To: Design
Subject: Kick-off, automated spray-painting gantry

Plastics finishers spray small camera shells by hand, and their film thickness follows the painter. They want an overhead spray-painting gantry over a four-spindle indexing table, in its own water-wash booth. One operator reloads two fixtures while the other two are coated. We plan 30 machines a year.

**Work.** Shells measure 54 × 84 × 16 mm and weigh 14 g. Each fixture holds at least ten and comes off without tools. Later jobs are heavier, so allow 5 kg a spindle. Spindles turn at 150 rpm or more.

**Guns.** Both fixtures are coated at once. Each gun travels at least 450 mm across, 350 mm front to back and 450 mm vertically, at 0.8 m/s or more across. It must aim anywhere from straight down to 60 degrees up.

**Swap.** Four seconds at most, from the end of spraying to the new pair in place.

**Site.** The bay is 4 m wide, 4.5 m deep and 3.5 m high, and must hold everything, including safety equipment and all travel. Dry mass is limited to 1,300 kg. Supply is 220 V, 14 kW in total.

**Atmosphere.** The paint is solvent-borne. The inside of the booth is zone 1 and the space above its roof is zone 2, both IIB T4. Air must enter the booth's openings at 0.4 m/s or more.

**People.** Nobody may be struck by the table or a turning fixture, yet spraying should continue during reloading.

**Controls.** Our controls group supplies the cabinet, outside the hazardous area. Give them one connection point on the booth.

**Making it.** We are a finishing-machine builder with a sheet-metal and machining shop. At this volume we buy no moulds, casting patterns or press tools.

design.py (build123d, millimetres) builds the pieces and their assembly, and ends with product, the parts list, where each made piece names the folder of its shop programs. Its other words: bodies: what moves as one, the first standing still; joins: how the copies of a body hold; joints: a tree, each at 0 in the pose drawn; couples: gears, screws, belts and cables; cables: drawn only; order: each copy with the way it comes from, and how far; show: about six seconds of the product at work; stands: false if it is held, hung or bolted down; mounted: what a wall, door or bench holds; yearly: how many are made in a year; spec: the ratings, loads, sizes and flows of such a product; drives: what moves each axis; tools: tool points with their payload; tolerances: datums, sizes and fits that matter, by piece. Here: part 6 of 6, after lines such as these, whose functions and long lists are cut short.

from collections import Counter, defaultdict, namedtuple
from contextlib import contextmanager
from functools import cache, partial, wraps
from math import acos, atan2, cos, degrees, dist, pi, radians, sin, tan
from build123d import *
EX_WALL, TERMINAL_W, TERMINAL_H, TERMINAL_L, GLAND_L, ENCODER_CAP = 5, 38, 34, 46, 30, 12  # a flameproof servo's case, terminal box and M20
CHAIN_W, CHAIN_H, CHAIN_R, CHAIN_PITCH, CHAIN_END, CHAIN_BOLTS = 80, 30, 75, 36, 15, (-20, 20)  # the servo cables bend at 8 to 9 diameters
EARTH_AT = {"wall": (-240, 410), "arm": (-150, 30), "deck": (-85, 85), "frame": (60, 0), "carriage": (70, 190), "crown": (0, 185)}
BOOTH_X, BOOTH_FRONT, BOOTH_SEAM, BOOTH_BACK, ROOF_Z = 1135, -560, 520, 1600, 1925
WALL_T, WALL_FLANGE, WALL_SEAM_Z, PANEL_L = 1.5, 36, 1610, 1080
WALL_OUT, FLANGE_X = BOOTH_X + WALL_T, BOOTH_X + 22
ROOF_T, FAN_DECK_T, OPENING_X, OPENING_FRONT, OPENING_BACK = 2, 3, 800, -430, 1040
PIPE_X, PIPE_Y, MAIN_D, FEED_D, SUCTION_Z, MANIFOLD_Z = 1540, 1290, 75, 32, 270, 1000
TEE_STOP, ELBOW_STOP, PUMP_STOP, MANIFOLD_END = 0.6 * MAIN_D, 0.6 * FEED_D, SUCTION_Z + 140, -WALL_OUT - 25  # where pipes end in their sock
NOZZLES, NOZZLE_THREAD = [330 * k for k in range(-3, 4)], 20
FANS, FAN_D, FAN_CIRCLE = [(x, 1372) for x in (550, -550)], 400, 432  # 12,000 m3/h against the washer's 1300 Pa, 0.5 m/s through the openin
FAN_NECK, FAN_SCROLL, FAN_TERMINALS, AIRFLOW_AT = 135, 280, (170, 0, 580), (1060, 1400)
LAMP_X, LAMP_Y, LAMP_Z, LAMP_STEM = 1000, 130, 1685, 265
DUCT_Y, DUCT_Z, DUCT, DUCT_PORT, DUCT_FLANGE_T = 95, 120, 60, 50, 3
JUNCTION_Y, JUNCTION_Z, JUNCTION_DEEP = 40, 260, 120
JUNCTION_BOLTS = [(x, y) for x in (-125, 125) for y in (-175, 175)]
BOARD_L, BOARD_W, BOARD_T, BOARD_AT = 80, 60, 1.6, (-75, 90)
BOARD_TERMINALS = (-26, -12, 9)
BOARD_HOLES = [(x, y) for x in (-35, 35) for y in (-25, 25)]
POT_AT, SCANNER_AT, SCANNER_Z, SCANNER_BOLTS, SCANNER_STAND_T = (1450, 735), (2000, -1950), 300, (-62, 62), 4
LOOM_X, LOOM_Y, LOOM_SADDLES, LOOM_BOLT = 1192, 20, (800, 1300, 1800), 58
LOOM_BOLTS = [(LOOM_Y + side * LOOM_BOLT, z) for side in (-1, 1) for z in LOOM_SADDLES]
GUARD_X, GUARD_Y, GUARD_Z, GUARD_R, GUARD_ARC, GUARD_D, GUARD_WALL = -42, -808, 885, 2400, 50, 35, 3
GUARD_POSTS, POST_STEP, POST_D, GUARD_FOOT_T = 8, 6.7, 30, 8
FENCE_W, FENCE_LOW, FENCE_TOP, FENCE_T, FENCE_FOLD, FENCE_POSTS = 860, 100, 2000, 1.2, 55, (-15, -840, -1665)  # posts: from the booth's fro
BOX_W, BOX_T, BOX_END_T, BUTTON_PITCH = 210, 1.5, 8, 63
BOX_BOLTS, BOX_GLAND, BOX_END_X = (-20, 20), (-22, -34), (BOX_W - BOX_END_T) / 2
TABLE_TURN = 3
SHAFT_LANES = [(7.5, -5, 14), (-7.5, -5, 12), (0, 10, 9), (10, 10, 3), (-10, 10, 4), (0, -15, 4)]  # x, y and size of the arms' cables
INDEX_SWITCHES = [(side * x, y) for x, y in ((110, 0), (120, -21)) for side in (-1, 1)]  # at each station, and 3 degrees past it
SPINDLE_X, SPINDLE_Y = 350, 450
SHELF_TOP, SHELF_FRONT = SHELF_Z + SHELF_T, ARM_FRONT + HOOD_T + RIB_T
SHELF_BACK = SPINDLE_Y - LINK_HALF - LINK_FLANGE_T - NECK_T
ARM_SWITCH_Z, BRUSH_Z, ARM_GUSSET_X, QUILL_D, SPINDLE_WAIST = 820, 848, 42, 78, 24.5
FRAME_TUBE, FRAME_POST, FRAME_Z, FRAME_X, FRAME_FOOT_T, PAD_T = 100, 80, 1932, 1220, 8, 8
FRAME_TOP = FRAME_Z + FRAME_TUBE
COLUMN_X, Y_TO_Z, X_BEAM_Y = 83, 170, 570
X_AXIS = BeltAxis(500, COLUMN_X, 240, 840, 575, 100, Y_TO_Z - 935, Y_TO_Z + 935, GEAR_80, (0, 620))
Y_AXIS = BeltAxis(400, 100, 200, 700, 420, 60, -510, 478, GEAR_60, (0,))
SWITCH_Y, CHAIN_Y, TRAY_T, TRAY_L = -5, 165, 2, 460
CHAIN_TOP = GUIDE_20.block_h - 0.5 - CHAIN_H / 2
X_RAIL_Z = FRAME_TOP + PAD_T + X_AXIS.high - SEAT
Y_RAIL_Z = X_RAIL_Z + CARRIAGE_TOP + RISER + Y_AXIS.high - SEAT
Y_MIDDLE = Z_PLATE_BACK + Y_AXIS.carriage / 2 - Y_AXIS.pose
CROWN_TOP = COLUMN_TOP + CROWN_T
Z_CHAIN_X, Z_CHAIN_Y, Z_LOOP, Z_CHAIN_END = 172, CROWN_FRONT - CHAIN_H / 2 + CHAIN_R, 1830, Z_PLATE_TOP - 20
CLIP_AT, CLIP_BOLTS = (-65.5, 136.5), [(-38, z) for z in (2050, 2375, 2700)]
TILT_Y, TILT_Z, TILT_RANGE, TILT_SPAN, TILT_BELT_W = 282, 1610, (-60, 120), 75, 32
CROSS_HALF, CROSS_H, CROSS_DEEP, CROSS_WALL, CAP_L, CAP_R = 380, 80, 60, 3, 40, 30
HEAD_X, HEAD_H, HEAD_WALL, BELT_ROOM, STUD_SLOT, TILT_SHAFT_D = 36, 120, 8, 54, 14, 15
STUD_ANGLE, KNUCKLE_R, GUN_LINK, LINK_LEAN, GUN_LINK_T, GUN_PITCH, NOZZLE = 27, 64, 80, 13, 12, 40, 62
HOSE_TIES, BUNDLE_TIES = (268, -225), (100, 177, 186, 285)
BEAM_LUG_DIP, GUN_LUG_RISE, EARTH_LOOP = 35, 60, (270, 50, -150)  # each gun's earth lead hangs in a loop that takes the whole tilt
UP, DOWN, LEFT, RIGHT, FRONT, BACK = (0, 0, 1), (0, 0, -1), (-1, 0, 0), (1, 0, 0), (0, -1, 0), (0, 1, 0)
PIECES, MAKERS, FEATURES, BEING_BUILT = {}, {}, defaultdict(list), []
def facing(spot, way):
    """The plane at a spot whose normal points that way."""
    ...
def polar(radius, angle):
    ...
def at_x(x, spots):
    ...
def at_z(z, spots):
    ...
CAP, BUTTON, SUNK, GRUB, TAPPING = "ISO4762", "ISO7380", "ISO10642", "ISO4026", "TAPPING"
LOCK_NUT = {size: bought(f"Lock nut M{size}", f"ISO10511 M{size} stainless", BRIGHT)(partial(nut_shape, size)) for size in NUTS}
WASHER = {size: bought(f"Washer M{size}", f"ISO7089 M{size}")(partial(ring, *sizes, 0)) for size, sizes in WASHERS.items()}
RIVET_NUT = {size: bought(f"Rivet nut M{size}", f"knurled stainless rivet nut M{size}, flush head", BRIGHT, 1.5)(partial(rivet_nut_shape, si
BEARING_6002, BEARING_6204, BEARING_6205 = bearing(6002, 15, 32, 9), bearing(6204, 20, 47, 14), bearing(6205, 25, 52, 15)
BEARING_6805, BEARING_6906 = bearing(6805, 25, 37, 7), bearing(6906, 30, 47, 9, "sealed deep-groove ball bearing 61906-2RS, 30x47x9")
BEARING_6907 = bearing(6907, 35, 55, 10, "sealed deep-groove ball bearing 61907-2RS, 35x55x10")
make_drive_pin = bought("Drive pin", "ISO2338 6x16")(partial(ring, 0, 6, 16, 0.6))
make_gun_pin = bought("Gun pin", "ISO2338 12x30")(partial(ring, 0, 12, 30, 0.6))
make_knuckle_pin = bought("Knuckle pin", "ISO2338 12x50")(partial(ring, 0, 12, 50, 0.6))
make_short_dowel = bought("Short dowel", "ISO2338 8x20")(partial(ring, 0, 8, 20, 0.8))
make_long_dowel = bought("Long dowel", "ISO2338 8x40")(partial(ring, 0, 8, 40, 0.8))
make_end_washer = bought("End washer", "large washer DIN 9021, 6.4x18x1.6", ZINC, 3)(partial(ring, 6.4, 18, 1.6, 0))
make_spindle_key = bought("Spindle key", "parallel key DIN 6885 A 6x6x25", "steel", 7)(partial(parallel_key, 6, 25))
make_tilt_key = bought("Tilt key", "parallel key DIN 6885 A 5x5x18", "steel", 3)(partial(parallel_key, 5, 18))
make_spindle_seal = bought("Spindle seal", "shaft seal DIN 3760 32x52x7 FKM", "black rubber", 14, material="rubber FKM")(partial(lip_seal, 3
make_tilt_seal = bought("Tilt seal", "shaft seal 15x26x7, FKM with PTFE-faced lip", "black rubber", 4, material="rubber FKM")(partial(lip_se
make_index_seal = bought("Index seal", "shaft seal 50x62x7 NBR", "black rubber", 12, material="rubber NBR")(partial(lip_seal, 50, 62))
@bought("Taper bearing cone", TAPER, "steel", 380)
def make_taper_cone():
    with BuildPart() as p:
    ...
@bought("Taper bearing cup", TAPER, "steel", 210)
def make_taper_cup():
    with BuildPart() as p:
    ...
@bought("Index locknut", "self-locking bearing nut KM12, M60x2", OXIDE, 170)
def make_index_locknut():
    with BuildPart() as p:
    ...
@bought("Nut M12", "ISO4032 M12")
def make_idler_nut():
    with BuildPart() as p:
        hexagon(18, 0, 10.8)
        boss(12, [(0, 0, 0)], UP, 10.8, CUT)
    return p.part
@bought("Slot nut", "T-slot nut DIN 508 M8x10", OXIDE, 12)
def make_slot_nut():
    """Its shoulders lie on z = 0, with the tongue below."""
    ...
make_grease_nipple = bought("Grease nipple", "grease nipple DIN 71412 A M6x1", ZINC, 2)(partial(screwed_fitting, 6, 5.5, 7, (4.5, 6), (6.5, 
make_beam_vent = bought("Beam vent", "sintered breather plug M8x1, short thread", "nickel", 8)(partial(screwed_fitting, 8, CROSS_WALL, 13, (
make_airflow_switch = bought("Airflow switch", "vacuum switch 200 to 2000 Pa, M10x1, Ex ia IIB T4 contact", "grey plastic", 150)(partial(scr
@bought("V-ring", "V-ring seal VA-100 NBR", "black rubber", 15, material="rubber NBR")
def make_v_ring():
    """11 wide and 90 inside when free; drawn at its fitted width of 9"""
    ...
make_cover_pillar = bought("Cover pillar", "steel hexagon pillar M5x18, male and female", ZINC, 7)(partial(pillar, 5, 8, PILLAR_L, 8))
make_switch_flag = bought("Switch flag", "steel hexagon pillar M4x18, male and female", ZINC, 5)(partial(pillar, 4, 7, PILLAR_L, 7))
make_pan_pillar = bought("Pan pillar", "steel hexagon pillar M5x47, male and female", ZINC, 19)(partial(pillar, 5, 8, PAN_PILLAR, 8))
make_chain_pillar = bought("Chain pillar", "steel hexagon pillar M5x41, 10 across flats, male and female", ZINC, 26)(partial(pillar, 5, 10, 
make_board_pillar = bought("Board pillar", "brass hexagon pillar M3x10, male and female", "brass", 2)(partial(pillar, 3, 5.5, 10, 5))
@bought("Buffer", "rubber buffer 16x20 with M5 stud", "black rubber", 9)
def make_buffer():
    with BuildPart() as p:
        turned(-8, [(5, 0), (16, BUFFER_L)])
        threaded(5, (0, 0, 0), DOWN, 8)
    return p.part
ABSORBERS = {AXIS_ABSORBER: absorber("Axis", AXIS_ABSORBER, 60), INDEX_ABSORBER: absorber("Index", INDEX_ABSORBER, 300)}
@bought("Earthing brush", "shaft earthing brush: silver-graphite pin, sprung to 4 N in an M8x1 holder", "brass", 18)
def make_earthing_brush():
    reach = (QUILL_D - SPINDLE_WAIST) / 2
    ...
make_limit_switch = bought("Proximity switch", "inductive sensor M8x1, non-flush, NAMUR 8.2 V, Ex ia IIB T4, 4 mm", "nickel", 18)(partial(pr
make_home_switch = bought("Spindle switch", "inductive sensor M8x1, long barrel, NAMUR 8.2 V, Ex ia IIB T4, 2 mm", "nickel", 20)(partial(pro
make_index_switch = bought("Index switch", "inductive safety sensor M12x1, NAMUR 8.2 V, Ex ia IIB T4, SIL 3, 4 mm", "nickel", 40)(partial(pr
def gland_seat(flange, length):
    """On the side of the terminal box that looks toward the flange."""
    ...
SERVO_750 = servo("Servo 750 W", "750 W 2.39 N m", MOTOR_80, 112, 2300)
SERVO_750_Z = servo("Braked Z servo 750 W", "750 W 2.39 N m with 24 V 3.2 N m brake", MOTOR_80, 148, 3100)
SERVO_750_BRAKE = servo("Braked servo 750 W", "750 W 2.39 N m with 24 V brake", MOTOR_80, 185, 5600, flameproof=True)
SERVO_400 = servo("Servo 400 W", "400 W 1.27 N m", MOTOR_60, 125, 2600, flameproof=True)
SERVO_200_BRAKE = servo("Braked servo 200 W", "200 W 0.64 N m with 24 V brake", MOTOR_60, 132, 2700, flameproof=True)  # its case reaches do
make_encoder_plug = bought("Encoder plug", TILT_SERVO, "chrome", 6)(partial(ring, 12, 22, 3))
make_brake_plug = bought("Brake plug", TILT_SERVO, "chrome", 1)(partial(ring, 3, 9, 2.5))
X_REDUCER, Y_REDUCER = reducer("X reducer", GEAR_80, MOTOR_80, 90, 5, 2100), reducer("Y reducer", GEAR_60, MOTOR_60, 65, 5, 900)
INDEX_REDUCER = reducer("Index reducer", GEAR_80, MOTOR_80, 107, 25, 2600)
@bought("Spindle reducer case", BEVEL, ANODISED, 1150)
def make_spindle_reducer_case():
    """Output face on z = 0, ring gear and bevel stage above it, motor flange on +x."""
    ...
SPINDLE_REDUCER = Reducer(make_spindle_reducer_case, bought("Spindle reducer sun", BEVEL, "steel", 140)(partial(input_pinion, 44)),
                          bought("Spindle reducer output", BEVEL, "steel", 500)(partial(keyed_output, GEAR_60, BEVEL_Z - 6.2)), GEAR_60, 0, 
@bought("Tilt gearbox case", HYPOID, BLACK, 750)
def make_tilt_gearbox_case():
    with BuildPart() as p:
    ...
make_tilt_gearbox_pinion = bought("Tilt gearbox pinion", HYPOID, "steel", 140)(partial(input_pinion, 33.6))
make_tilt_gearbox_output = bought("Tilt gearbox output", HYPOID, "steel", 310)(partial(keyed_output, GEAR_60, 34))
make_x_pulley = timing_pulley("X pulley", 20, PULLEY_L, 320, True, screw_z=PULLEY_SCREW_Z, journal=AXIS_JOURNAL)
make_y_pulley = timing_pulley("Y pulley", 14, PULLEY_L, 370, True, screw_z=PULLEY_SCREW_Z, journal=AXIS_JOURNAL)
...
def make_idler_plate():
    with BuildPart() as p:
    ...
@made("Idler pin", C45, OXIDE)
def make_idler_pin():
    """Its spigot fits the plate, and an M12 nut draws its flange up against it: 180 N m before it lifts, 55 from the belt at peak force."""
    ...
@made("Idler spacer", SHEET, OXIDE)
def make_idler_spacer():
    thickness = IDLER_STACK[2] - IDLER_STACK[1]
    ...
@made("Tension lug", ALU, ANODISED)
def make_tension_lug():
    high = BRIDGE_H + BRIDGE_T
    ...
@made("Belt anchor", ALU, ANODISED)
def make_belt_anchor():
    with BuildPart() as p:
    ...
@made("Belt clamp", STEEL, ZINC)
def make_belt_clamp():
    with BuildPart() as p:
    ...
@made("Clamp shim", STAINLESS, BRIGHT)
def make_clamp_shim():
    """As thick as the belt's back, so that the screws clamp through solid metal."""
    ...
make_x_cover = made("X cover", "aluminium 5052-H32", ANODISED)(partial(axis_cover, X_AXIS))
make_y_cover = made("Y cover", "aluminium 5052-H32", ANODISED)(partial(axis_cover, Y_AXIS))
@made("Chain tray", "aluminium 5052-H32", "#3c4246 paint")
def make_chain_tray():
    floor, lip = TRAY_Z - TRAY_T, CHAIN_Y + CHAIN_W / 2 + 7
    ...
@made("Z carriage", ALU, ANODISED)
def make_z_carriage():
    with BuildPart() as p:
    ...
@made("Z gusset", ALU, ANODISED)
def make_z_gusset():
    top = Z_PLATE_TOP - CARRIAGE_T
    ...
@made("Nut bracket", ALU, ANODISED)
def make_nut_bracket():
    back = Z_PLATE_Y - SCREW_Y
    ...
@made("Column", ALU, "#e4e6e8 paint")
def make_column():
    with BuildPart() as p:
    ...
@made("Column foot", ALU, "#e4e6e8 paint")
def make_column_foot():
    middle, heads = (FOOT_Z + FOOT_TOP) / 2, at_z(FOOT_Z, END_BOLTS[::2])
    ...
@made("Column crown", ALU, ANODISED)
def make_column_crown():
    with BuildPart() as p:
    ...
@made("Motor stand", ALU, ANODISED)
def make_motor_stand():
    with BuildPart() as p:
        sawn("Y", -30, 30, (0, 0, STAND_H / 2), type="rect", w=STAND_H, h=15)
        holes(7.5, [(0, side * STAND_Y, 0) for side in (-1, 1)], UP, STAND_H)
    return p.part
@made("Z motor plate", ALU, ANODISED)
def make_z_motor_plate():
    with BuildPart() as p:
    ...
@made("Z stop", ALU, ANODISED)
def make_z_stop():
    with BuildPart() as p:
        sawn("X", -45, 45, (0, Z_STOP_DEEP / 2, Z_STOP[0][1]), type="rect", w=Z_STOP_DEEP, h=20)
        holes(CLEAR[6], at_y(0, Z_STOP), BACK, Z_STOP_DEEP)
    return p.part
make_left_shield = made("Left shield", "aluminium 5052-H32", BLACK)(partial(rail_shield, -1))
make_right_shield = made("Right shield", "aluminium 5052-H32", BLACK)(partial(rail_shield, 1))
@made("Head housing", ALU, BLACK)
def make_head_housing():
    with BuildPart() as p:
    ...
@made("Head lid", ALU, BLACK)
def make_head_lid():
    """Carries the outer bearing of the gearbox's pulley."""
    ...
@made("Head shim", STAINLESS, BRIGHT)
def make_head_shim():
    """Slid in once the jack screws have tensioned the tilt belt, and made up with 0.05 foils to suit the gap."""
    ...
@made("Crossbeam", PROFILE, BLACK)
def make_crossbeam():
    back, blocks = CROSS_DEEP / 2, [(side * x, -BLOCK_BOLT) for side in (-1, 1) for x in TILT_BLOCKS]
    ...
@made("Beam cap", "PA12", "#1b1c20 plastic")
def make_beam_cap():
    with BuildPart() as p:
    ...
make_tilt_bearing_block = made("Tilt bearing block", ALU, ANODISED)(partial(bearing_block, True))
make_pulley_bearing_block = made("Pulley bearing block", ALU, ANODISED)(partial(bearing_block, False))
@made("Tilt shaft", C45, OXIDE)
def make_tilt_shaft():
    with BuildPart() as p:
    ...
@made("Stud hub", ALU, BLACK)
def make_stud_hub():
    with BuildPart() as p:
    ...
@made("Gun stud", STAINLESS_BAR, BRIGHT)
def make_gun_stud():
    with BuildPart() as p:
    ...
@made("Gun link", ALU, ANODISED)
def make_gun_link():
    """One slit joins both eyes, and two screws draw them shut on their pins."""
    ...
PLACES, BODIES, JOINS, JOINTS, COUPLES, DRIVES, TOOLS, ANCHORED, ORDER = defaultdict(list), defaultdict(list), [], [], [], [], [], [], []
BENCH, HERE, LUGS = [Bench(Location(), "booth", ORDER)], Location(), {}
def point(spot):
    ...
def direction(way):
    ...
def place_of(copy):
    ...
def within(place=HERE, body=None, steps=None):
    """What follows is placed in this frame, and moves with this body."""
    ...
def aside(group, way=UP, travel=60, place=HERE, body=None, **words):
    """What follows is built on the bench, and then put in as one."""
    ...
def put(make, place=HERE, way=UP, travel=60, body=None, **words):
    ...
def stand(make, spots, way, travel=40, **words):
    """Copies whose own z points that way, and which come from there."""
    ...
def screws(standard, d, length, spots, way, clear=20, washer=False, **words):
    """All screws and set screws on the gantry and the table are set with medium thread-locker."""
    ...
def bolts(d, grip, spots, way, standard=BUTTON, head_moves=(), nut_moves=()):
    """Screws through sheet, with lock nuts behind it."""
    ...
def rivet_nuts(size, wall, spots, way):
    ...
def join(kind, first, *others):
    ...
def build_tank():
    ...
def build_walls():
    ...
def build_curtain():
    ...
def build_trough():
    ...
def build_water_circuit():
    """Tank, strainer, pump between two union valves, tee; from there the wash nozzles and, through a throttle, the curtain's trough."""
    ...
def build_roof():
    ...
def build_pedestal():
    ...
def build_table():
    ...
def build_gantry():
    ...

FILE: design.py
def build_guard():
    with aside("guard", FRONT, 300, Pos(GUARD_X, GUARD_Y + GUARD_R, 0)):
        rail = put(make_guard_rail, Pos(0, 0, GUARD_Z))
        for k in range(GUARD_POSTS):
            place = Rot(0, 0, POST_STEP * (k - (GUARD_POSTS - 1) / 2)) * Pos(0, -GUARD_R, 0) * Rot(0, 0, 90)
            post, foot = put(make_guard_post, place, DOWN), put(make_guard_foot, place, DOWN)
            join("weld", post, rail, foot)
            ANCHORED.append(foot)
        for side in (-1, 1):
            with within(Rot(0, 0, side * GUARD_ARC / 2)):
                join("press", rail, *stand(make_rail_plug, [(0, -GUARD_R, GUARD_Z)], (side, 0, 0)))
    with aside("left fence", FRONT, 300, Pos(-BOOTH_X, BOOTH_FRONT, 0)):
        panels = [put(make_fence_panel, Pos(0, -5 - FENCE_W * (k + 0.5), 0), FRONT) for k in range(2)]
        for k, y in enumerate(FENCE_POSTS):
            place = Pos(-FENCE_T, y, 0) * Rot(0, 0, 180)
            post, foot = put(make_fence_post, place, LEFT), put(make_fence_foot, place, DOWN)
            join("weld", post, foot, *panels[max(k - 1, 0):k + 1])  # the middle post joins both panels
            ANCHORED.append(foot)
    with within(SCANNER):
        ANCHORED.append(put(make_scanner_stand))
        stand(make_safety_scanner, [(0, 0, SCANNER_Z)], FRONT)
        bolts(5, SCANNER_STAND_T + 3, [(x, -3, SCANNER_Z) for x in SCANNER_BOLTS], FRONT)
    with within(BOX):
        rivet_nuts(5, rail, [(x, 0, 0) for x in BOX_BOLTS], FRONT)
        with aside("button box", FRONT, 60):
            join("weld", put(make_button_box), put(make_left_box_end, Pos(-BOX_END_X, 0, 0), LEFT), put(make_right_box_end, Pos(BOX_END_X, 0, 0), RIGHT))
            stand(make_box_gland, at_x(BOX_W / 2, [BOX_GLAND]), RIGHT)
        screws(BUTTON, 5, 12, [(x, -BOX_T, 0) for x in BOX_BOLTS], FRONT)
        with within(BOX_FACE):
            with aside("button panel", UP, 70):
                put(make_button_panel)
                for k, button in zip((-1, 0, 1), (make_stop_mushroom, make_start_button, make_stop_button)):
                    put(button, Pos(k * BUTTON_PITCH, 0, BOX_T))
                    put(make_button_nut, facing((k * BUTTON_PITCH, 0, 0), DOWN), DOWN)
                    if k >= 0:
                        put(make_button_bezel, Pos(k * BUTTON_PITCH, 0, BOX_T))
            screws(BUTTON, 4, 8, [(side * BOX_END_X, 0, BOX_T) for side in (-1, 1)], UP)

def build_junction_box():
    spots = [(BOARD_AT[0] + x, BOARD_AT[1] + y) for x, y in BOARD_HOLES]
    with within(JUNCTION):
        put(make_junction_box)
        bolts(5, 2 * WALL_T, at_z(-WALL_T, JUNCTION_BOLTS), DOWN)
        join("snap", put(make_duct_seal, Pos(DUCT_Y - JUNCTION_Y, DUCT_Z - JUNCTION_Z, WALL_T), travel=130), "Right front wall-1")
        stand(make_board_pillar, at_z(8, spots), UP, 130)
        put(make_valve_board, Pos(*BOARD_AT, 18), travel=130)
        screws(CAP, 3, 6, at_z(18 + BOARD_T, spots), UP)
        put(make_terminal_strip, Pos(0, STRIP_Y, 8), travel=130)
        screws(BUTTON, 4, 8, [(side * STRIP_BOLT, STRIP_Y, 11) for side in (-1, 1)], UP)
        stand(make_controller_socket, [(-150, y, 60) for y in SOCKETS], LEFT)
        screws(BUTTON, 4, 8, at_x(-148.5, SOCKET_BOLTS), RIGHT)
        put(make_junction_lid, Pos(0, 0, JUNCTION_DEEP))
        screws(BUTTON, 5, 12, at_z(JUNCTION_DEEP + 1.5, LID_BOLTS), UP)
    stand(make_cable_saddle, [(WALL_OUT, LOOM_Y, z) for z in LOOM_SADDLES], RIGHT)
    LUGS["wall"], = stand(make_earth_lug, at_x(WALL_OUT, [EARTH_AT["wall"]]), RIGHT)
    bolts(5, 2 * WALL_T, at_x(BOOTH_X, LOOM_BOLTS + [EARTH_AT["wall"]]), LEFT)


TABLE, ARMS = Rot(0, 0, TABLE_TURN), {"A": Pos(0, -SPINDLE_Y, 0), "B": Rot(0, 0, 180) * Pos(0, -SPINDLE_Y, 0)}
X_FRAME, Y_FRAME = Pos(-Y_TO_Z, X_BEAM_Y, X_RAIL_Z), Pos(COLUMN_X - Y_TO_Z, Y_MIDDLE, Y_RAIL_Z) * Rot(0, 0, 90)
COLUMN, HEAD, SCANNER = Pos(COLUMN_X, 0, 0), Pos(COLUMN_X, TILT_Y, TILT_Z), Pos(*SCANNER_AT) * Rot(0, 0, -90)
Z_CHAIN, TILT_GEARBOX = Plane((Z_CHAIN_X, Z_CHAIN_Y, Z_LOOP), UP, BACK).location, Plane((-HEAD_X, -TILT_SPAN, 0), FRONT, LEFT).location
BOX, JUNCTION = Pos(GUARD_X, GUARD_Y - GUARD_D / 2, GUARD_Z), facing((WALL_OUT, JUNCTION_Y, JUNCTION_Z), RIGHT).location
STUD_WAY, SPRAY_WAY = Vector(FRONT).rotate(Axis.X, STUD_ANGLE), Vector(BACK).rotate(Axis.X, -GUN_PITCH)
KNUCKLE = STUD_WAY * KNUCKLE_R
BUNDLE = Plane((-120, -110, 128), FRONT, Vector(LEFT).rotate(Axis.Y, -3))  # the left gun's hoses run along its z
GUN_PIVOT = KNUCKLE + Vector(DOWN).rotate(Axis.X, -LINK_LEAN) * GUN_LINK

build_tank()
build_walls()
build_curtain()
build_water_circuit()
build_trough()
build_roof()
build_pedestal()
build_table()
build_gantry()
build_guard()
build_junction_box()
ANCHORED.append(put(make_paint_station, Pos(*POT_AT, 0), RIGHT))
join("rests", put(make_wash_water, in_place="poured"), "Tank floor-1")


# ---------------------------------------------------------------- Cables and hoses

CABLES, FREE_BEND, ARCH_Z = [], 120, 870
SERVO_CABLE, SIGNAL, MAINS, EARTH = "#d9772b rubber", "dark grey rubber", "black rubber", "#9ab52a plastic"
HOSE, CLEAR_HOSE, CONDUIT = "black rubber", "#d5d9d8 plastic", "#8b9096 plastic"


def via(body, *spots, frame=HERE):
    """Corners of a cable's way, which move with a body."""
    return [(body, (frame * Pos(spot)).position) for spot in spots]


def into(copy, spot, way, run):
    """The last straight of a cable that ends at a spot of a copy."""
    return via(next(body for body, members in BODIES.items() if copy in members), Vector(spot) + Vector(way) * run, spot, frame=place_of(copy))


def into_servo(axis, motor, run=50):
    stator = next(drive["by"][0] for drive in DRIVES if drive["joint"] == axis)
    if motor.flameproof:
        return into(stator, gland_seat(motor.flange, motor.length).offset(GLAND_L).origin, DOWN, run)
    return into(stator, (motor.flange.side / 2 + 16, 0, motor.length - 34), RIGHT, run)


def into_lug(name, run):
    return into(LUGS[name], (18, 0, 3), RIGHT, run)


def from_strip(x, way, run, z=55):
    return into("Terminal strip-1", Vector(x, 0, z - 8) + Vector(way) * 32, way, run)[::-1]


def lay(d, finish, *runs, bend=CHAIN_R + 7, free_from=0):
    """A cable along corners, each rounded with the bend's radius, or as far as its legs allow; a free loop at its end bends wider."""
    bodies, spots = zip(*(corner for run in runs for corner in run))
    legs = [b - a for a, b in zip(spots, spots[1:])]
    radii = [FREE_BEND if k >= len(spots) + free_from else bend for k in range(1, len(legs))]
    wanted = [0, *(radius * tan(radians(a.get_angle(b)) / 2) for radius, a, b in zip(radii, legs, legs[1:])), 0]
    shares = [min(1, leg.length / (a + b or 1)) for leg, a, b in zip(legs, wanted, wanted[1:])]
    setbacks = [0, *(size * min(a, b) for size, a, b in zip(wanted[1:], shares, shares[1:])), 0]
    through = []
    for k, leg in enumerate(legs):
        way = leg.normalized()
        for body, spot in ((bodies[k], spots[k] + way * setbacks[k]), (bodies[k + 1], spots[k + 1] - way * setbacks[k + 1])):
            if not through or (spot - Vector(through[-1][1])).length > 0.5:
                through.append([body, point(spot), direction(way)])
    CABLES.append({"d": d, "finish": finish, "through": through})


def chain_loop(axis, frame, fixed, moving):
    x = loop_x(axis) - CHAIN_R
    return via(fixed, (x, CHAIN_Y, CHAIN_TOP - 2 * CHAIN_R), frame=frame) + via(moving, (x, CHAIN_Y, CHAIN_TOP), frame=frame)


# The middle of the gantry's loom: up the wall, over the roof and through the three chains
ROOF_RUN_X, ROOF_RUN_Z, X_LANE, X_LOW, X_HIGH = 1050, ROOF_Z + 45, X_BEAM_Y + CHAIN_Y, X_RAIL_Z + CHAIN_TOP - 2 * CHAIN_R, X_RAIL_Z + CHAIN_TOP
Y_LANE, Y_FEED, Y_HIGH, Y_OVER, Z_LANE = COLUMN_X - Y_TO_Z - CHAIN_Y, Y_RAIL_Z - 29, Y_RAIL_Z + CHAIN_TOP, Y_RAIL_Z + 140, COLUMN_X + Z_CHAIN_X
OVER_BEARER, Y_ACROSS, OVER_CROWN = FRAME_TOP + 22, 390, CROWN_TOP + 90
LOOM = {
    "wall": via("booth", (LOOM_X, LOOM_Y, JUNCTION_Z + STRIP_Y + 32), (LOOM_X, LOOM_Y, ROOF_RUN_Z), (ROOF_RUN_X, LOOM_Y, ROOF_RUN_Z)),
    "roof": via("booth", (ROOF_RUN_X, 380, ROOF_RUN_Z)),
    "X feed": via("booth", (ROOF_RUN_X, 580, OVER_BEARER), (ROOF_RUN_X, X_LANE, OVER_BEARER)),
    "X tray": via("booth", (760, X_LANE, OVER_BEARER), (580, X_LANE, X_LOW)),
    "X chain": chain_loop(X_AXIS, X_FRAME, "booth", "X carriage") + via("X carriage", (110, X_LANE, X_HIGH)),
    "X carriage": via("X carriage", (110, X_LANE, Y_FEED)),
    "Y chain": via("X carriage", (Y_LANE, X_LANE, Y_FEED), (Y_LANE, 450, Y_FEED), (Y_LANE, 300, Y_HIGH - 2 * CHAIN_R)) + chain_loop(Y_AXIS, Y_FRAME, "X carriage", "Y carriage"),
    "Y carriage": via("Y carriage", (Y_LANE, 520, Y_HIGH), (Y_LANE, 520, Y_OVER), (Y_LANE, Y_ACROSS, Y_OVER)),
    "Z chain": via("Y carriage", (Z_LANE, Y_ACROSS, Y_OVER), (Z_LANE, Z_CHAIN_Y + CHAIN_R, Y_OVER)) + via("column", *((Z_LANE, Z_CHAIN_Y + side * CHAIN_R, Z_LOOP - CHAIN_R) for side in (1, -1))),
    "crown": via("column", (Z_LANE, Z_CHAIN_Y - CHAIN_R, OVER_CROWN)),
}


def lane(across, over, last, first="wall"):
    """A cable's own place in the loom, from one of its stretches to another."""
    names, path = list(LOOM), [(name, body, spot) for name, run in LOOM.items() for body, spot in run]
    ways = [(b[2] - a[2]).normalized() for a, b in zip(path, path[1:])]
    apart, run = Vector(-over, across, 0), []
    for (name, body, spot), before, after in zip(path, ways[:1] + ways, ways + ways[-1:]):
        apart -= before * (apart.dot(before + after) / before.dot(before + after))
        run += [(body, spot + apart)] * (names.index(first) <= names.index(name) <= names.index(last))
        apart -= after * apart.dot(after)
    return run


def down_the_column(x, y, z):
    return via("column", (105, y - 50, OVER_CROWN), (x, y, OVER_CROWN), (x, y, z), frame=COLUMN * Pos(*CLIP_AT))


def before_chain(x):
    """Over the crown and down in front of the Z chain."""
    return via("column", (Z_LANE + x + 12, 45, OVER_CROWN), (Z_LANE + x, 94, 2200), (Z_LANE + x, 94, 1700))


def on_head(*spots, body="column"):
    return via(body, *spots, frame=HEAD)


def into_gun(number, port, run):
    return into(f"Gun body-{number}", (28, *GUN_PORTS[port]), RIGHT, run)


def from_station(y, z=420):
    return into("Paint station-1", (-130, y, z), LEFT, 70)[::-1] + via("booth", (POT_AT[0] - 200, X_LANE + y, OVER_BEARER - 6))


def lay_gantry_cables():
    lay(10, SERVO_CABLE, lane(-25, -18, "roof"), via("booth", (ROOF_RUN_X - 25, X_BEAM_Y, X_RAIL_Z + 8), (550, X_BEAM_Y, X_RAIL_Z + 8)), into_servo("X", SERVO_750, 70))
    lay(9, SERVO_CABLE, lane(29, -6, "X chain"), via("X carriage", (116, X_LANE + 29, Y_RAIL_Z + 65)), into_servo("Y", SERVO_400, 82))
    lay(10, MAINS, lane(-29, -5, "crown"), into_servo("Z", SERVO_750_Z, 58))
    lay(9, MAINS, lane(-19, -6, "crown"), down_the_column(6, 5, 1930), on_head((-62, -55, 260), (-30, 5, 170), (-30, 55, 70), (-20, 55, -50)), into_servo("tilt", SERVO_200_BRAKE, 40))
    for k in range(3):
        x_switch, y_switch, z_switch = (into(f"Proximity switch-{first + k}", (0, 0, -20.5), DOWN, run) for first, run in ((1, 30 + 5 * k), (4, 25 - 4 * k), (7, 80)))
        lay(3, SIGNAL, lane(-16 + 4 * k, -18, "roof"), via("booth", (ROOF_RUN_X - 16, X_BEAM_Y + SWITCH_Y, x_switch[0][1].Z)), x_switch)
        lay(3, SIGNAL, lane(-5 + 4 * k, -6, "X carriage"), via("X carriage", (y_switch[0][1].X, X_LANE - 5 + 4 * k, Y_FEED + 6)), y_switch)
        lay(3, SIGNAL, lane(13 + 4 * k, -6, "Y carriage"), via("Y carriage", *((COLUMN_X + 90, Y_ACROSS - 13 - 4 * k, z) for z in (Y_OVER + 6, z_switch[0][1].Z))), z_switch)
    lay(5, MAINS, lane(-11, -6, "crown"), down_the_column(-2, 8, 1900), on_head((-66, -40, 210), (-45, 12, 130)), into("Trigger valves-1", (35, 12, 45), RIGHT, 42))
    lay(4, EARTH, lane(8, -6, "crown"), via("column", (COLUMN_X + 20, 90, OVER_CROWN)), into_lug("crown", 21))
    lay(4, EARTH, lane(30, 6, "X chain"), into_lug("carriage", 60))
    lay(6, MAINS, lane(-22, 6, "crown"), before_chain(-22), on_head((160, -20, 70), (130, 45, 55)), into_lug("beam", 45))
    for side in (-1, 1):
        lay(3, SIGNAL, into_lug(f"beam {side:+}", 60)[::-1], on_head((side * EARTH_LOOP[0], *EARTH_LOOP[1:])), into_lug(f"gun {side:+}", 50))


def lay_hoses():
    """Air to the trigger valves and from there to each gun's piston and air cap; paint to each gun from its own regulator.

    With 540 Nl/min through the 12 mm supply and the 8 mm atomising hoses, 5 of the station's 6 bar reach the guns.
    """

    def supply(across, over=6):
        return from_station(across) + lane(across, over, "crown", "X tray")

    def valve(side, y):
        return into("Trigger valves-1", (side * 35, y, 6), (side, 0, 0), 25)[::-1]

    def bundle(y, z, *places):
        return on_head(*(BUNDLE.from_local_coords((y, z, place)) for place in places))

    def along_beam(y, start, end=HOSE_TIES[0] + 35):
        return on_head(*((x, y, CROSS_H / 2 + 5) for x in (start, end)))

    tied, left = BUNDLE_TIES[1::2], (HOSE_TIES[1] + 15, HOSE_TIES[1] - 35)
    lay(12, HOSE, supply(20, 5), down_the_column(3, -6, 1880), on_head((-67, -60, 190)), into("Air elbow-1", (0, 30, 20), BACK, 50))
    lay(8, HOSE, supply(5), down_the_column(-7.5, -3, 1790), bundle(0, 4.8, 40, *tied, 345), on_head((-490, -90, -40)), into_gun(1, "paint", 55), free_from=-7)
    lay(8, CLEAR_HOSE, valve(-1, 6), along_beam(6, *left), on_head((-320, -35, 66)), bundle(4, -2.6, 115, *tied, 365), on_head((-512, -85, -50)), into_gun(1, "air", 65), free_from=-4)
    lay(6, HOSE, valve(-1, -6), along_beam(-6, *left), on_head((-314, -44, 66)), bundle(-3.6, -2.6, 115, *tied, 320), on_head((-445, -95, 5)), into_gun(1, "trigger", 16), free_from=-4)
    lay(17.6, HOSE, bundle(0, 0, 70, 125))  # no cable but the chafe sleeve over the left paint hose
    lay(8, HOSE, supply(-10), before_chain(-12), on_head((192, -60, 52)), along_beam(-9, 222), on_head((385, -60, 135), (465, -70, 70)), into_gun(2, "paint", 24))
    lay(8, HOSE, valve(1, 0), along_beam(0, 20), on_head((385, -50, 135), (463, -60, 70)), into_gun(2, "air", 24))
    lay(4, HOSE, valve(1, 9), along_beam(9, 20), on_head((375, -40, 92), (458, -55, 50)), into_gun(2, "trigger", 14))


def through_duct(across, over):
    """From a terminal through the wall and the duct, to the middle of the pedestal."""
    y, z = DUCT_Y + across, DUCT_Z + over
    return from_strip(y - JUNCTION_Y, FRONT, 5)[:1] + via("booth", (WALL_OUT + 55, y, z), (40, y, z))


def lay_up_the_shaft(number, finish, duct, top, *runs, **bend):
    """A cable to an arm; its straight run up the pedestal takes the half turn of the table as a twist."""
    x, y, d = SHAFT_LANES[number]
    lay(d, finish, through_duct(*duct), via("booth", (x, y, DUCT_Z + 60)), via("table", (x, y, top), frame=TABLE), *runs, **bend)


def lay_table_cables():
    front, rear = (TABLE * frame for frame in ARMS.values())
    lay(10, SERVO_CABLE, through_duct(14, 0), via("booth", (-50, 70, DUCT_Z + 60), (-80, 50, 410)), into_servo("index", SERVO_750_BRAKE, 60))
    for k, (x, y) in enumerate(INDEX_SWITCHES):
        lay(4, SIGNAL, through_duct(4 * k - 4, 14), via("booth", (x / 2, 20 + y, DUCT_Z + 40)), into(f"Index switch-{k + 1}", (0, 0, -24), DOWN, 350))
    lay(4, EARTH, through_duct(-8, 14), via("booth", (-45, 88, DUCT_Z + 15)), into_lug("deck", 22))
    # The front arm's two cables are drawn at the size of their conduits from end to end
    for number, end in enumerate((into_servo("spindle A1", SERVO_400, 150), into("Spindle switch-1", (0, 0, 12), UP, 15)[1:])):
        side = 1 - 2 * number
        arch = via("table", (-135 + 7 * side, -110 - 5 * side, ARCH_Z - 7 * side), frame=TABLE)
        port = via("table", (7 * side, 0, 75), (7 * side, 0, -78 - 6 * side), frame=front * PORT.location)
        lay_up_the_shaft(number, CONDUIT, (-14 * number, 0), ARCH_Z, arch, port, end)
    low, gap, plug = SHELF_TOP + 6, SHELF_BACK - 6, into_servo("spindle B1", SERVO_400, 170)
    lay_up_the_shaft(2, SERVO_CABLE, (0, -14), low, via("table", (0, gap, low), *at_z(plug[0][1].Z, [(0, gap), (-80, 90)]), frame=rear), plug, bend=35)
    behind_motor = via("table", (-12, gap, low), *at_z(ARM_SWITCH_Z, [(-12, gap), (-70, 88)]), frame=rear)
    lay_up_the_shaft(3, SIGNAL, (9, -14), low, behind_motor, into("Spindle switch-2", (0, 0, 12), UP, 80), bend=25)
    for pair, frame, number, duct, brushes in (("A", front, 5, (-13, -11), (1, 2)), ("B", rear, 4, (-8, -14), (3, 4))):
        lug = into_lug(f"arm {pair}", 30)
        lay_up_the_shaft(number, EARTH, duct, low, via("table", (-18, gap, low), *at_z(ARM_SWITCH_Z - 5, [(-18, gap), (-70, 88)]), frame=frame), lug, bend=25)
        for brush, way in zip(brushes, ([(-150, 15, 830)], [(210, -25, 795), (60, -25, 822), (-70, -25, 822)])):
            lay(3, EARTH, into(f"Earthing brush-{brush}", (0, 0, 12), UP, 30)[::-1], via("table", *way, frame=frame), lug, bend=25)


def lay_booth_cables():
    lamp_y, over = LAMP_Y - LAMP_STEM, FRAME_TOP + 7
    left, right = (into(f"Lamp fitting-{k}", (0, -LAMP_STEM, ROOF_Z - LAMP_Z), UP, run) for k, run in ((1, over - ROOF_Z), (2, 63)))
    lay(7, MAINS, lane(-35, -18, "wall"), right)
    lay(7, MAINS, lane(4, -18, "wall"), via("booth", (ROOF_RUN_X, lamp_y, over), *((x, OPENING_FRONT - FRAME_TUBE / 2, over) for x in (ROOF_RUN_X, -LAMP_X))), left)
    for k, (x, y) in enumerate(FANS):
        along_header = at_z(over + 12 * k, [(reach, OPENING_BACK + FRAME_TUBE - 4) for reach in (ROOF_RUN_X + 55 - 12 * k, x + FAN_D)])
        lay(11, MAINS, lane(27 - 12 * k, -18, "roof"), via("booth", (ROOF_RUN_X + 55 - 12 * k, 600, OVER_BEARER + 20), *along_header), into(f"Exhaust fan-{k + 1}", FAN_TERMINALS, RIGHT, 180))
    lay(4, SIGNAL, lane(36, -18, "roof"), via("booth", *at_z(OVER_BEARER + 20, [(ROOF_RUN_X + 70, y) for y in (600, 1250)])), into("Airflow switch-1", (0, 0, 55), UP, 70))
    lay(9, MAINS, from_strip(90, BACK, 260), via("booth", (LOOM_X, 260, 532), (LOOM_X, 260, 6), (PIPE_X + 225, 450, 6), (PIPE_X + 225, 1170, 6)), into("Water pump-1", (225, -45, SUCTION_Z + 95), FRONT, 75))
    lay(4, EARTH, from_strip(50, BACK, 330), via("booth", (LOOM_X, 360, 602)), into_lug("tank", 45))
    lay(5, SIGNAL, from_strip(75, BACK, 290), via("booth", (POT_AT[0] - 95, 450, 562)), into("Paint station-1", (-95, -100, 420), FRONT, 80))
    lay(4, EARTH, from_strip(62, BACK, 310), via("booth", (POT_AT[0], 420, 582)), into("Paint station-1", (0, -140, 300), FRONT, 80))
    stud = into("Junction box-1", (-169, STUD_Y, 60), LEFT, 40)[::-1]
    lay(4, EARTH, stud, via("booth", (FRAME_X, -200, 4), (FRAME_X + 130, -350, 4)), into_lug("frame", 50))
    lay(4, EARTH, stud, into_lug("wall", 22))


def round_the_post(clear, entry):
    """Along the floor, and up into the junction box."""
    return via("booth", *((FRAME_X + clear, y, 8) for y in (BOOTH_FRONT - 80, JUNCTION_Y + entry))) + from_strip(entry, FRONT, 200, 60)[::-1]


def lay_control_cables():
    gland = (BOX_W / 2 - BOX_END_T, *BOX_GLAND)
    under_rail = [(*polar(GUARD_R - 26, angle - 90), GUARD_Z - 22 - 55 * (angle == 13.5)) for angle in (5, 10, 13.5, 17, 21, 24.7)]  # with a loop of slack
    guard = via("booth", *under_rail, (*under_rail[-1][:2], 17), frame=Pos(GUARD_X, GUARD_Y + GUARD_R, 0))
    lay(14, "white plastic", via("booth", gland, (BOX_W / 2 + 60, *BOX_GLAND), frame=BOX), guard, round_the_post(160, -60), bend=50)
    lay(8, SIGNAL, into("Safety scanner-1", (0, 0, 0), DOWN, 80)[::-1], via("booth", (0, 80, 9), (-200, 80, 8), frame=SCANNER), round_the_post(180, -35), bend=50)
    contacts = (("Emergency stop-1", -1, -22), ("Emergency stop-1", -1, -30), ("Start button-1", 0, -30), ("Stop button-1", 1, -30))  # two cores to each
    for row, (name, k, z) in enumerate(contacts):
        for side in (-1, 1):
            core = Vector(gland) + (0, 2 * side, 2 * row - 4)
            lay(1.5, SIGNAL, via("booth", core, core - (8, 0, 0), (k * BUTTON_PITCH + 20, core.Y + 14, core.Z - 4), frame=BOX), into(name, (9.7, 4 * side, z), RIGHT, 9), bend=8)
    for k, way in enumerate((FRONT, BACK)):
        lay(10, MAINS, from_strip(-88, way, 5, 60)[:1], into(f"Controller socket-{k + 1}", (0, 0, -18), DOWN, 44))
    for x in BOARD_TERMINALS:
        lay(5, SIGNAL, from_strip(BOARD_AT[0] + x + 5, BACK, BOARD_AT[1] - BOARD_W / 2 - STRIP_Y - 31, 23))


lay_gantry_cables()
lay_hoses()
lay_table_cables()
lay_booth_cables()
lay_control_cables()

def copies(piece):
    return [place * MAKERS[piece]() for place in PLACES[piece]]


def threads_of(piece):
    return [{"male": f["kind"] == "thread", "d": f["d"], "pitch": f["pitch"], "from": list(Vector(f["at"])), "to": list(Vector(f["at"]) + Vector(f["way"]).normalized() * f["depth"])}
            for f in FEATURES[piece] if f["kind"] in ("tapped", "thread")]


if __name__ == "__main__":
    assembly = Compound(children=[
        *copies("Lock nut M4"),  # Lock nut M4
        *copies("Lock nut M5"),  # Lock nut M5
        *copies("Lock nut M6"),  # Lock nut M6
        *copies("Washer M4"),  # Washer M4
        *copies("Washer M6"),  # Washer M6
        *copies("Washer M8"),  # Washer M8
        *copies("Washer M12"),  # Washer M12
        *copies("Rivet nut M4"),  # Rivet nut M4
        *copies("Rivet nut M5"),  # Rivet nut M5
        *copies("Bearing 6002 inner ring"),  # Bearing 6002 inner ring
        *copies("Bearing 6002 outer ring"),  # Bearing 6002 outer ring
        *copies("Bearing 6204 inner ring"),  # Bearing 6204 inner ring
        *copies("Bearing 6204 outer ring"),  # Bearing 6204 outer ring
        *copies("Bearing 6205 inner ring"),  # Bearing 6205 inner ring
        *copies("Bearing 6205 outer ring"),  # Bearing 6205 outer ring
        *copies("Bearing 6805 inner ring"),  # Bearing 6805 inner ring
        *copies("Bearing 6805 outer ring"),  # Bearing 6805 outer ring
        *copies("Bearing 6906 inner ring"),  # Bearing 6906 inner ring
        *copies("Bearing 6906 outer ring"),  # Bearing 6906 outer ring
        *copies("Bearing 6907 inner ring"),  # Bearing 6907 inner ring
        *copies("Bearing 6907 outer ring"),  # Bearing 6907 outer ring
        *copies("Drive pin"),  # Drive pin
        *copies("Gun pin"),  # Gun pin
        *copies("Knuckle pin"),  # Knuckle pin
        *copies("Short dowel"),  # Short dowel
        *copies("Long dowel"),  # Long dowel
        *copies("End washer"),  # End washer
        *copies("Spindle key"),  # Spindle key
        *copies("Tilt key"),  # Tilt key
        *copies("Spindle seal"),  # Spindle seal
        *copies("Tilt seal"),  # Tilt seal
        *copies("Index seal"),  # Index seal
        *copies("Taper bearing cone"),  # Taper bearing cone
        *copies("Taper bearing cup"),  # Taper bearing cup
        *copies("Index locknut"),  # Index locknut
        *copies("Nut M12"),  # Nut M12
        *copies("Slot nut"),  # Slot nut
        *copies("Grease nipple"),  # Grease nipple
        *copies("Beam vent"),  # Beam vent
        *copies("Airflow switch"),  # Airflow switch
        *copies("V-ring"),  # V-ring
        *copies("Cover pillar"),  # Cover pillar
        *copies("Switch flag"),  # Switch flag
        *copies("Pan pillar"),  # Pan pillar
        *copies("Chain pillar"),  # Chain pillar
        *copies("Board pillar"),  # Board pillar
        *copies("Buffer"),  # Buffer
        *copies("Axis absorber"),  # Axis absorber
        *copies("Axis absorber plunger"),  # Axis absorber plunger
        *copies("Index absorber"),  # Index absorber
        *copies("Index absorber plunger"),  # Index absorber plunger
        *copies("Earthing brush"),  # Earthing brush
        *copies("Proximity switch"),  # Proximity switch
        *copies("Spindle switch"),  # Spindle switch
        *copies("Index switch"),  # Index switch
        *copies("Servo 750 W stator"),  # Servo 750 W stator
        *copies("Servo 750 W rotor"),  # Servo 750 W rotor
        *copies("Braked servo 750 W stator"),  # Braked servo 750 W stator
        *copies("Braked servo 750 W rotor"),  # Braked servo 750 W rotor
        *copies("Servo 400 W stator"),  # Servo 400 W stator
        *copies("Servo 400 W rotor"),  # Servo 400 W rotor
        *copies("Braked Z servo 750 W stator"),  # Braked Z servo 750 W stator
        *copies("Braked Z servo 750 W rotor"),  # Braked Z servo 750 W rotor
        *copies("Braked servo 200 W stator"),  # Braked servo 200 W stator
        *copies("Braked servo 200 W rotor"),  # Braked servo 200 W rotor
        *copies("Encoder plug"),  # Encoder plug
        *copies("Brake plug"),  # Brake plug
        *copies("X reducer case"),  # X reducer case
        *copies("X reducer sun"),  # X reducer sun
        *copies("X reducer output"),  # X reducer output
        *copies("Y reducer case"),  # Y reducer case
        *copies("Y reducer sun"),  # Y reducer sun
        *copies("Y reducer output"),  # Y reducer output
        *copies("Index reducer case"),  # Index reducer case
        *copies("Index reducer sun"),  # Index reducer sun
        *copies("Index reducer output"),  # Index reducer output
        *copies("Spindle reducer case"),  # Spindle reducer case
        *copies("Spindle reducer sun"),  # Spindle reducer sun
        *copies("Spindle reducer output"),  # Spindle reducer output
        *copies("Tilt gearbox case"),  # Tilt gearbox case
        *copies("Tilt gearbox pinion"),  # Tilt gearbox pinion
        *copies("Tilt gearbox output"),  # Tilt gearbox output
        *copies("X pulley"),  # X pulley
        *copies("Y pulley"),  # Y pulley
        *copies("Head pulley"),  # Head pulley
        *copies("Tilt pulley"),  # Tilt pulley
        *copies("Twin pulley"),  # Twin pulley
        *copies("Spindle pulley"),  # Spindle pulley
        *copies("Idler pulley"),  # Idler pulley
        *copies("X belt"),  # X belt
        *copies("Y belt"),  # Y belt
        *copies("Tilt belt"),  # Tilt belt
        *copies("Spindle belt"),  # Spindle belt
        *copies("Tension roller"),  # Tension roller
        *copies("Roller axle"),  # Roller axle
        *copies("X rail"),  # X rail
        *copies("X block"),  # X block
        *copies("Y rail"),  # Y rail
        *copies("Y block"),  # Y block
        *copies("Z rail"),  # Z rail
        *copies("Z block"),  # Z block
        *copies("Ball screw"),  # Ball screw
        *copies("Ball nut"),  # Ball nut
        *copies("Screw support housing"),  # Screw support housing
        *copies("Screw support rings"),  # Screw support rings
        *copies("Z coupling"),  # Z coupling
        *copies("Chain bracket"),  # Chain bracket
        *copies("Loom clip"),  # Loom clip
        *copies("X drag chain"),  # X drag chain
        *copies("Y drag chain"),  # Y drag chain
        *copies("Z drag chain"),  # Z drag chain
        *copies("Gun body"),  # Gun body
        *copies("Gun air cap"),  # Gun air cap
        *copies("Gun needle knob"),  # Gun needle knob
        *copies("Trigger valves"),  # Trigger valves
        *copies("Air elbow"),  # Air elbow
        *copies("Emergency stop"),  # Emergency stop
        *copies("Start button"),  # Start button
        *copies("Stop button"),  # Stop button
        *copies("Button bezel"),  # Button bezel
        *copies("Button nut"),  # Button nut
        *copies("Safety scanner"),  # Safety scanner
        *copies("Box gland"),  # Box gland
        *copies("Conduit grommet"),  # Conduit grommet
        *copies("Link grommet"),  # Link grommet
        *copies("Duct grommet"),  # Duct grommet
        *copies("Duct seal"),  # Duct seal
        *copies("Cable clamp"),  # Cable clamp
        *copies("Rail plug"),  # Rail plug
        *copies("Header plug"),  # Header plug
        *copies("Lamp fitting"),  # Lamp fitting
        *copies("Lamp tube"),  # Lamp tube
        *copies("Window glass"),  # Window glass
        *copies("Exhaust fan"),  # Exhaust fan
        *copies("Water pump"),  # Water pump
        *copies("Pipe tee"),  # Pipe tee
        *copies("Pipe elbow"),  # Pipe elbow
        *copies("Main valve"),  # Main valve
        *copies("Feed valve"),  # Feed valve
        *copies("Pipe cap"),  # Pipe cap
        *copies("Strainer"),  # Strainer
        *copies("Strainer basket"),  # Strainer basket
        *copies("Strainer gasket"),  # Strainer gasket
        *copies("Tank socket"),  # Tank socket
        *copies("Drain plug"),  # Drain plug
        *copies("Drain cock"),  # Drain cock
        *copies("Hatch latch"),  # Hatch latch
        *copies("Float valve"),  # Float valve
        *copies("Wash water"),  # Wash water
        *copies("Paint station"),  # Paint station
        *copies("Junction box"),  # Junction box
        *copies("Junction lid"),  # Junction lid
        *copies("Terminal strip"),  # Terminal strip
        *copies("Controller socket"),  # Controller socket
        *copies("Cable saddle"),  # Cable saddle
        *copies("Hose tie"),  # Hose tie
        *copies("Bundle tie"),  # Bundle tie
        *copies("Earth lug"),  # Earth lug
        *copies("Camera shell"),  # Camera shell
        *copies("Wash nozzle"),  # Wash nozzle
        *copies("Nozzle saddle"),  # Nozzle saddle
        *copies("Thumb screw"),  # Thumb screw
        *copies("Shaft collar"),  # Shaft collar
        *copies("Roof spacer"),  # Roof spacer
        *copies("Beam washer"),  # Beam washer
        *copies("Tank floor"),  # Tank floor
        *copies("Tank web"),  # Tank web
        *copies("Tank front"),  # Tank front
        *copies("Tank hatch"),  # Tank hatch
        *copies("Hatch strip"),  # Hatch strip
        *copies("Tank corner"),  # Tank corner
        *copies("Tank back"),  # Tank back
        *copies("Tank left"),  # Tank left
        *copies("Tank right"),  # Tank right
        *copies("Tank rim"),  # Tank rim
        *copies("Left front wall"),  # Left front wall
        *copies("Right front wall"),  # Right front wall
        *copies("Left lower wall"),  # Left lower wall
        *copies("Right lower wall"),  # Right lower wall
        *copies("Left upper wall"),  # Left upper wall
        *copies("Right upper wall"),  # Right upper wall
        *copies("Seam strip"),  # Seam strip
        *copies("Flashing"),  # Flashing
        *copies("Wall angle"),  # Wall angle
        *copies("Edge angle"),  # Edge angle
        *copies("Back rail"),  # Back rail
        *copies("Curtain rail"),  # Curtain rail
        *copies("Water curtain"),  # Water curtain
        *copies("Saw-tooth plate"),  # Saw-tooth plate
        *copies("Back wall"),  # Back wall
        *copies("Clean-out door"),  # Clean-out door
        *copies("Door gasket"),  # Door gasket
        *copies("Trough"),  # Trough
        *copies("Trough end"),  # Trough end
        *copies("Trough lip"),  # Trough lip
        *copies("Trough strap"),  # Trough strap
        *copies("Baffle"),  # Baffle
        *copies("Baffle rail"),  # Baffle rail
        *copies("Baffle cheek"),  # Baffle cheek
        *copies("Suction pipe"),  # Suction pipe
        *copies("Riser pipe"),  # Riser pipe
        *copies("Feed riser"),  # Feed riser
        *copies("Feed pipe"),  # Feed pipe
        *copies("Feed spout"),  # Feed spout
        *copies("Wash manifold"),  # Wash manifold
        *copies("Roof half"),  # Roof half
        *copies("Fan deck"),  # Fan deck
        *copies("Window frame"),  # Window frame
        *copies("Window bead"),  # Window bead
        *copies("Window sill"),  # Window sill
        *copies("Guard rail"),  # Guard rail
        *copies("Guard post"),  # Guard post
        *copies("Guard foot"),  # Guard foot
        *copies("Fence panel"),  # Fence panel
        *copies("Fence post"),  # Fence post
        *copies("Fence foot"),  # Fence foot
        *copies("Scanner stand"),  # Scanner stand
        *copies("Button box"),  # Button box
        *copies("Left box end"),  # Left box end
        *copies("Right box end"),  # Right box end
        *copies("Button panel"),  # Button panel
        *copies("Cable duct"),  # Cable duct
        *copies("Duct flange"),  # Duct flange
        *copies("Valve board"),  # Valve board
        *copies("Pedestal base"),  # Pedestal base
        *copies("Pedestal column"),  # Pedestal column
        *copies("Pedestal door"),  # Pedestal door
        *copies("Pedestal flange"),  # Pedestal flange
        *copies("Index deck"),  # Index deck
        *copies("Index housing"),  # Index housing
        *copies("Bearing cap"),  # Bearing cap
        *copies("Index shaft"),  # Index shaft
        *copies("Index wheel"),  # Index wheel
        *copies("Index pinion"),  # Index pinion
        *copies("Pinion housing"),  # Pinion housing
        *copies("Index hub"),  # Index hub
        *copies("Index dog"),  # Index dog
        *copies("Index stop"),  # Index stop
        *copies("Lid post"),  # Lid post
        *copies("Drum lid"),  # Drum lid
        *copies("Drum skirt"),  # Drum skirt
        *copies("Link saddle"),  # Link saddle
        *copies("Link tube"),  # Link tube
        *copies("Link flange"),  # Link flange
        *copies("Arm neck"),  # Arm neck
        *copies("Arm shelf"),  # Arm shelf
        *copies("Arm rib"),  # Arm rib
        *copies("Arm gusset"),  # Arm gusset
        *copies("Motor slide"),  # Motor slide
        *copies("Hood top"),  # Hood top
        *copies("Hood front"),  # Hood front
        *copies("Hood back"),  # Hood back
        *copies("Ported hood back"),  # Ported hood back
        *copies("Arm pan"),  # Arm pan
        *copies("Spindle housing"),  # Spindle housing
        *copies("Spindle shaft"),  # Spindle shaft
        *copies("Spindle spacer"),  # Spindle spacer
        *copies("Cage foot"),  # Cage foot
        *copies("Cage head"),  # Cage head
        *copies("Cage rod"),  # Cage rod
        *copies("Cage socket"),  # Cage socket
        *copies("Fixture stem"),  # Fixture stem
        *copies("Stem sleeve"),  # Stem sleeve
        *copies("Fixture receiver"),  # Fixture receiver
        *copies("Fixture wheel"),  # Fixture wheel
        *copies("Fixture handle"),  # Fixture handle
        *copies("Part holder"),  # Part holder
        *copies("Frame post"),  # Frame post
        *copies("Frame header"),  # Frame header
        *copies("Frame bearer"),  # Frame bearer
        *copies("Frame foot"),  # Frame foot
        *copies("Frame pad"),  # Frame pad
        *copies("Gantry screen"),  # Gantry screen
        *copies("X beam"),  # X beam
        *copies("Y beam"),  # Y beam
        *copies("X carriage"),  # X carriage
        *copies("Y carriage"),  # Y carriage
        *copies("Riser"),  # Riser
        *copies("Bridge bar"),  # Bridge bar
        *copies("End stop"),  # End stop
        *copies("X drive plate"),  # X drive plate
        *copies("Y drive plate"),  # Y drive plate
        *copies("Idler plate"),  # Idler plate
        *copies("Idler pin"),  # Idler pin
        *copies("Idler spacer"),  # Idler spacer
        *copies("Tension lug"),  # Tension lug
        *copies("Belt anchor"),  # Belt anchor
        *copies("Belt clamp"),  # Belt clamp
        *copies("Clamp shim"),  # Clamp shim
        *copies("X cover"),  # X cover
        *copies("Y cover"),  # Y cover
        *copies("Chain tray"),  # Chain tray
        *copies("Z carriage"),  # Z carriage
        *copies("Z gusset"),  # Z gusset
        *copies("Nut bracket"),  # Nut bracket
        *copies("Column"),  # Column
        *copies("Column foot"),  # Column foot
        *copies("Column crown"),  # Column crown
        *copies("Motor stand"),  # Motor stand
        *copies("Z motor plate"),  # Z motor plate
        *copies("Z stop"),  # Z stop
        *copies("Left shield"),  # Left shield
        *copies("Right shield"),  # Right shield
        *copies("Head housing"),  # Head housing
        *copies("Head lid"),  # Head lid
        *copies("Head shim"),  # Head shim
        *copies("Crossbeam"),  # Crossbeam
        *copies("Beam cap"),  # Beam cap
        *copies("Tilt bearing block"),  # Tilt bearing block
        *copies("Pulley bearing block"),  # Pulley bearing block
        *copies("Tilt shaft"),  # Tilt shaft
        *copies("Stud hub"),  # Stud hub
        *copies("Gun stud"),  # Gun stud
        *copies("Gun link"),  # Gun link
        *copies("Tapping screw 4.8x13"),  # Tapping screw 4.8x13
        *copies("Button screw M5x8"),  # Button screw M5x8
        *copies("Button screw M5x10"),  # Button screw M5x10
        *copies("Button screw M5x12"),  # Button screw M5x12
        *copies("Button screw M6x10"),  # Button screw M6x10
        *copies("Button screw M6x16"),  # Button screw M6x16
        *copies("Button screw M5x16"),  # Button screw M5x16
        *copies("Button screw M5x20"),  # Button screw M5x20
        *copies("Cap screw M8x30"),  # Cap screw M8x30
        *copies("Cap screw M5x16"),  # Cap screw M5x16
        *copies("Cap screw M6x25"),  # Cap screw M6x25
        *copies("Cap screw M6x80"),  # Cap screw M6x80
        *copies("Cap screw M6x16"),  # Cap screw M6x16
        *copies("Cap screw M4x12"),  # Cap screw M4x12
        *copies("Set screw M5x6"),  # Set screw M5x6
        *copies("Cap screw M10x60"),  # Cap screw M10x60
        *copies("Cap screw M10x30"),  # Cap screw M10x30
        *copies("Cap screw M8x75"),  # Cap screw M8x75
        *copies("Cap screw M8x80"),  # Cap screw M8x80
        *copies("Cap screw M10x20"),  # Cap screw M10x20
        *copies("Cap screw M5x20"),  # Cap screw M5x20
        *copies("Set screw M5x8"),  # Set screw M5x8
        *copies("Cap screw M8x50"),  # Cap screw M8x50
        *copies("Countersunk screw M5x20"),  # Countersunk screw M5x20
        *copies("Button screw M4x12"),  # Button screw M4x12
        *copies("Cap screw M8x20"),  # Cap screw M8x20
        *copies("Cap screw M6x30"),  # Cap screw M6x30
        *copies("Button screw M6x20"),  # Button screw M6x20
        *copies("Cap screw M6x55"),  # Cap screw M6x55
        *copies("Cap screw M5x45"),  # Cap screw M5x45
        *copies("Cap screw M5x25"),  # Cap screw M5x25
        *copies("Countersunk screw M5x16"),  # Countersunk screw M5x16
        *copies("Cap screw M4x20"),  # Cap screw M4x20
        *copies("Cap screw M6x60"),  # Cap screw M6x60
        *copies("Button screw M4x10"),  # Button screw M4x10
        *copies("Cap screw M8x40"),  # Cap screw M8x40
        *copies("Cap screw M5x30"),  # Cap screw M5x30
        *copies("Cap screw M6x90"),  # Cap screw M6x90
        *copies("Cap screw M8x45"),  # Cap screw M8x45
        *copies("Countersunk screw M5x12"),  # Countersunk screw M5x12
        *copies("Tapping screw 3.5x13"),  # Tapping screw 3.5x13
        *copies("Set screw M5x16"),  # Set screw M5x16
        *copies("Button screw M4x20"),  # Button screw M4x20
        *copies("Cap screw M4x16"),  # Cap screw M4x16
        *copies("Button screw M4x8"),  # Button screw M4x8
        *copies("Cap screw M3x6"),  # Cap screw M3x6
    ])

product = {
    "name": "Overhead spray painting gantry with four-spindle indexing table",
    "yearly": 30,
    "pieces": {name: entry | ({"threads": threads_of(name)} if threads_of(name) else {}) for name, entry in PIECES.items()},
    "bodies": BODIES,
    "joins": JOINS,
    "joints": JOINTS,
    "couples": COUPLES,
    "drives": DRIVES,
    "tools": TOOLS,
    # Supply, from the control cabinet through the two sockets of the junction box:
    #   220 V 1~, 3 kW, 21 A, 25 A breaker: seven servo drives, each with two safe-torque-off (STO) inputs and a dynamic brake, and the lamps (0.4 A, 2 A breaker)
    #   220 V 3~, 10.9 kW, 35 A, on three motor breakers and contactors: two fans, 14.5 A each, 11 mm cables (4 x 2.5 mm2); the pump, 6 A, 9 mm cable (4 x 1.5 mm2)
    #   24 V DC, 5 A, from the cabinet's power unit: three brakes (0.4 A each), isolating amplifiers, scanner and the valve board (fused 0.5 A)
    # X, Z and index servos, 4.1 A, 12.5 A peak: 750 W drives; one 10 mm hybrid cable each (4 x 1.5 mm2, brake pair, encoder pair).
    # Y and both spindle servos, 2.6 A, 8 A peak: 400 W drives; tilt servo, 1.5 A, 4.6 A peak: 200 W drive; 9 mm hybrid cables (4 x 0.75 mm2).
    # The Z, tilt and index brakes hang on their drives' brake outputs, and each encoder on its drive, through the same cables.
    # Tilt, spindle, index and Y servos are flameproof: each cable ends behind a barrier gland, and a pair in it takes the thermistors to a relay on the drive's STO.
    # Every switch and button is an Ex ia circuit on an isolating amplifier in the cabinet, one lead each. From there:
    #   six limit and two index overtravel switches: their drive's quick-stop inputs, latched; five home switches, air pressure, start and stop: PLC inputs;
    #   two index station switches, the airflow switch and the emergency stop (two channels, 14 mm cable): the safety controller.
    # Emergency stop: the valves shut and every drive brakes at peak torque; after 0.2 s STO cuts the drives and the brakes drop (stop category 1).
    # Gun valves: PLC outputs switch the valve board, which feeds them through a 5 mm cable in the chains; they open only while the airflow switch sees suction.
    # Safety scanner, 8 mm lead, two OSSD pairs to the safety controller. Somebody within 1.6 m of the rail: STO on the index, with its brake shut, and on the
    #   spindle pair that the station switches show at the front, while the rear pair is sprayed. Somebody past the rail: emergency stop.
    # The controller keeps the head out of the fixtures' circles, and indexes only with Z above -100.
    # It caps X at 900 mm/s, and what all servos draw together at 2.8 kW.
    # Earth, 4 mm2: booth, tank, frame, X carriage, column, crossbeam, pedestal, both arms, paint station; from there 2.5 mm2 to each gun and each spindle's brush.
    "cables": CABLES,
    "order": ORDER,
    # Each pair of dowel holes is reamed through both pieces at assembly, and then opened to its slip size in the piece that comes off.
    "tolerances": {"together": [["Link saddle", "Index hub"], ["Link flange", "Arm neck"], ["X carriage", "Riser"], ["Riser", "Y beam"], ["Z carriage", "Y carriage"]]},
    "stands": False,
    "mounted": ANCHORED,  # each has holes for floor anchors; the tank is bolted to the walls
    "show": [
        {"move": {"X": -COLUMN_X, "Y": -290, "Z": -40, "spindle B1": 180}, "seconds": 0.6},
        {"move": {"Z": -410, "tilt": 68, "spindle B1": 900}, "seconds": 1.2, "steady": True},
        {"move": {"X": -230, "Z": -260, "tilt": 40, "spindle B1": 1260}, "seconds": 0.5, "steady": True},
        {"move": {"X": 60, "spindle B1": 1620}, "seconds": 0.6, "steady": True},
        {"move": {"X": -COLUMN_X, "Z": 0, "tilt": 0, "spindle B1": 1800}, "seconds": 0.9},
        {"move": {"index": 180 - TABLE_TURN, "Y": 0, "Z": 60}, "seconds": 2.3},
        {"move": {"Y": 80, "Z": -40, "tilt": -50, "spindle A1": 540}, "seconds": 0.9},
    ],
    "spec": {"grams": 1200000, "volts": 220, "watts": 14000,
             "flows": [{"of": "water", "bar": 1.4, "in": [PIPE_X, PIPE_Y, PUMP_STOP + 20], "out": [NOZZLES[-1], PIPE_Y, MANIFOLD_Z - MAIN_D / 2 - NOZZLE_THREAD - 18], "bore": 4}]},
}
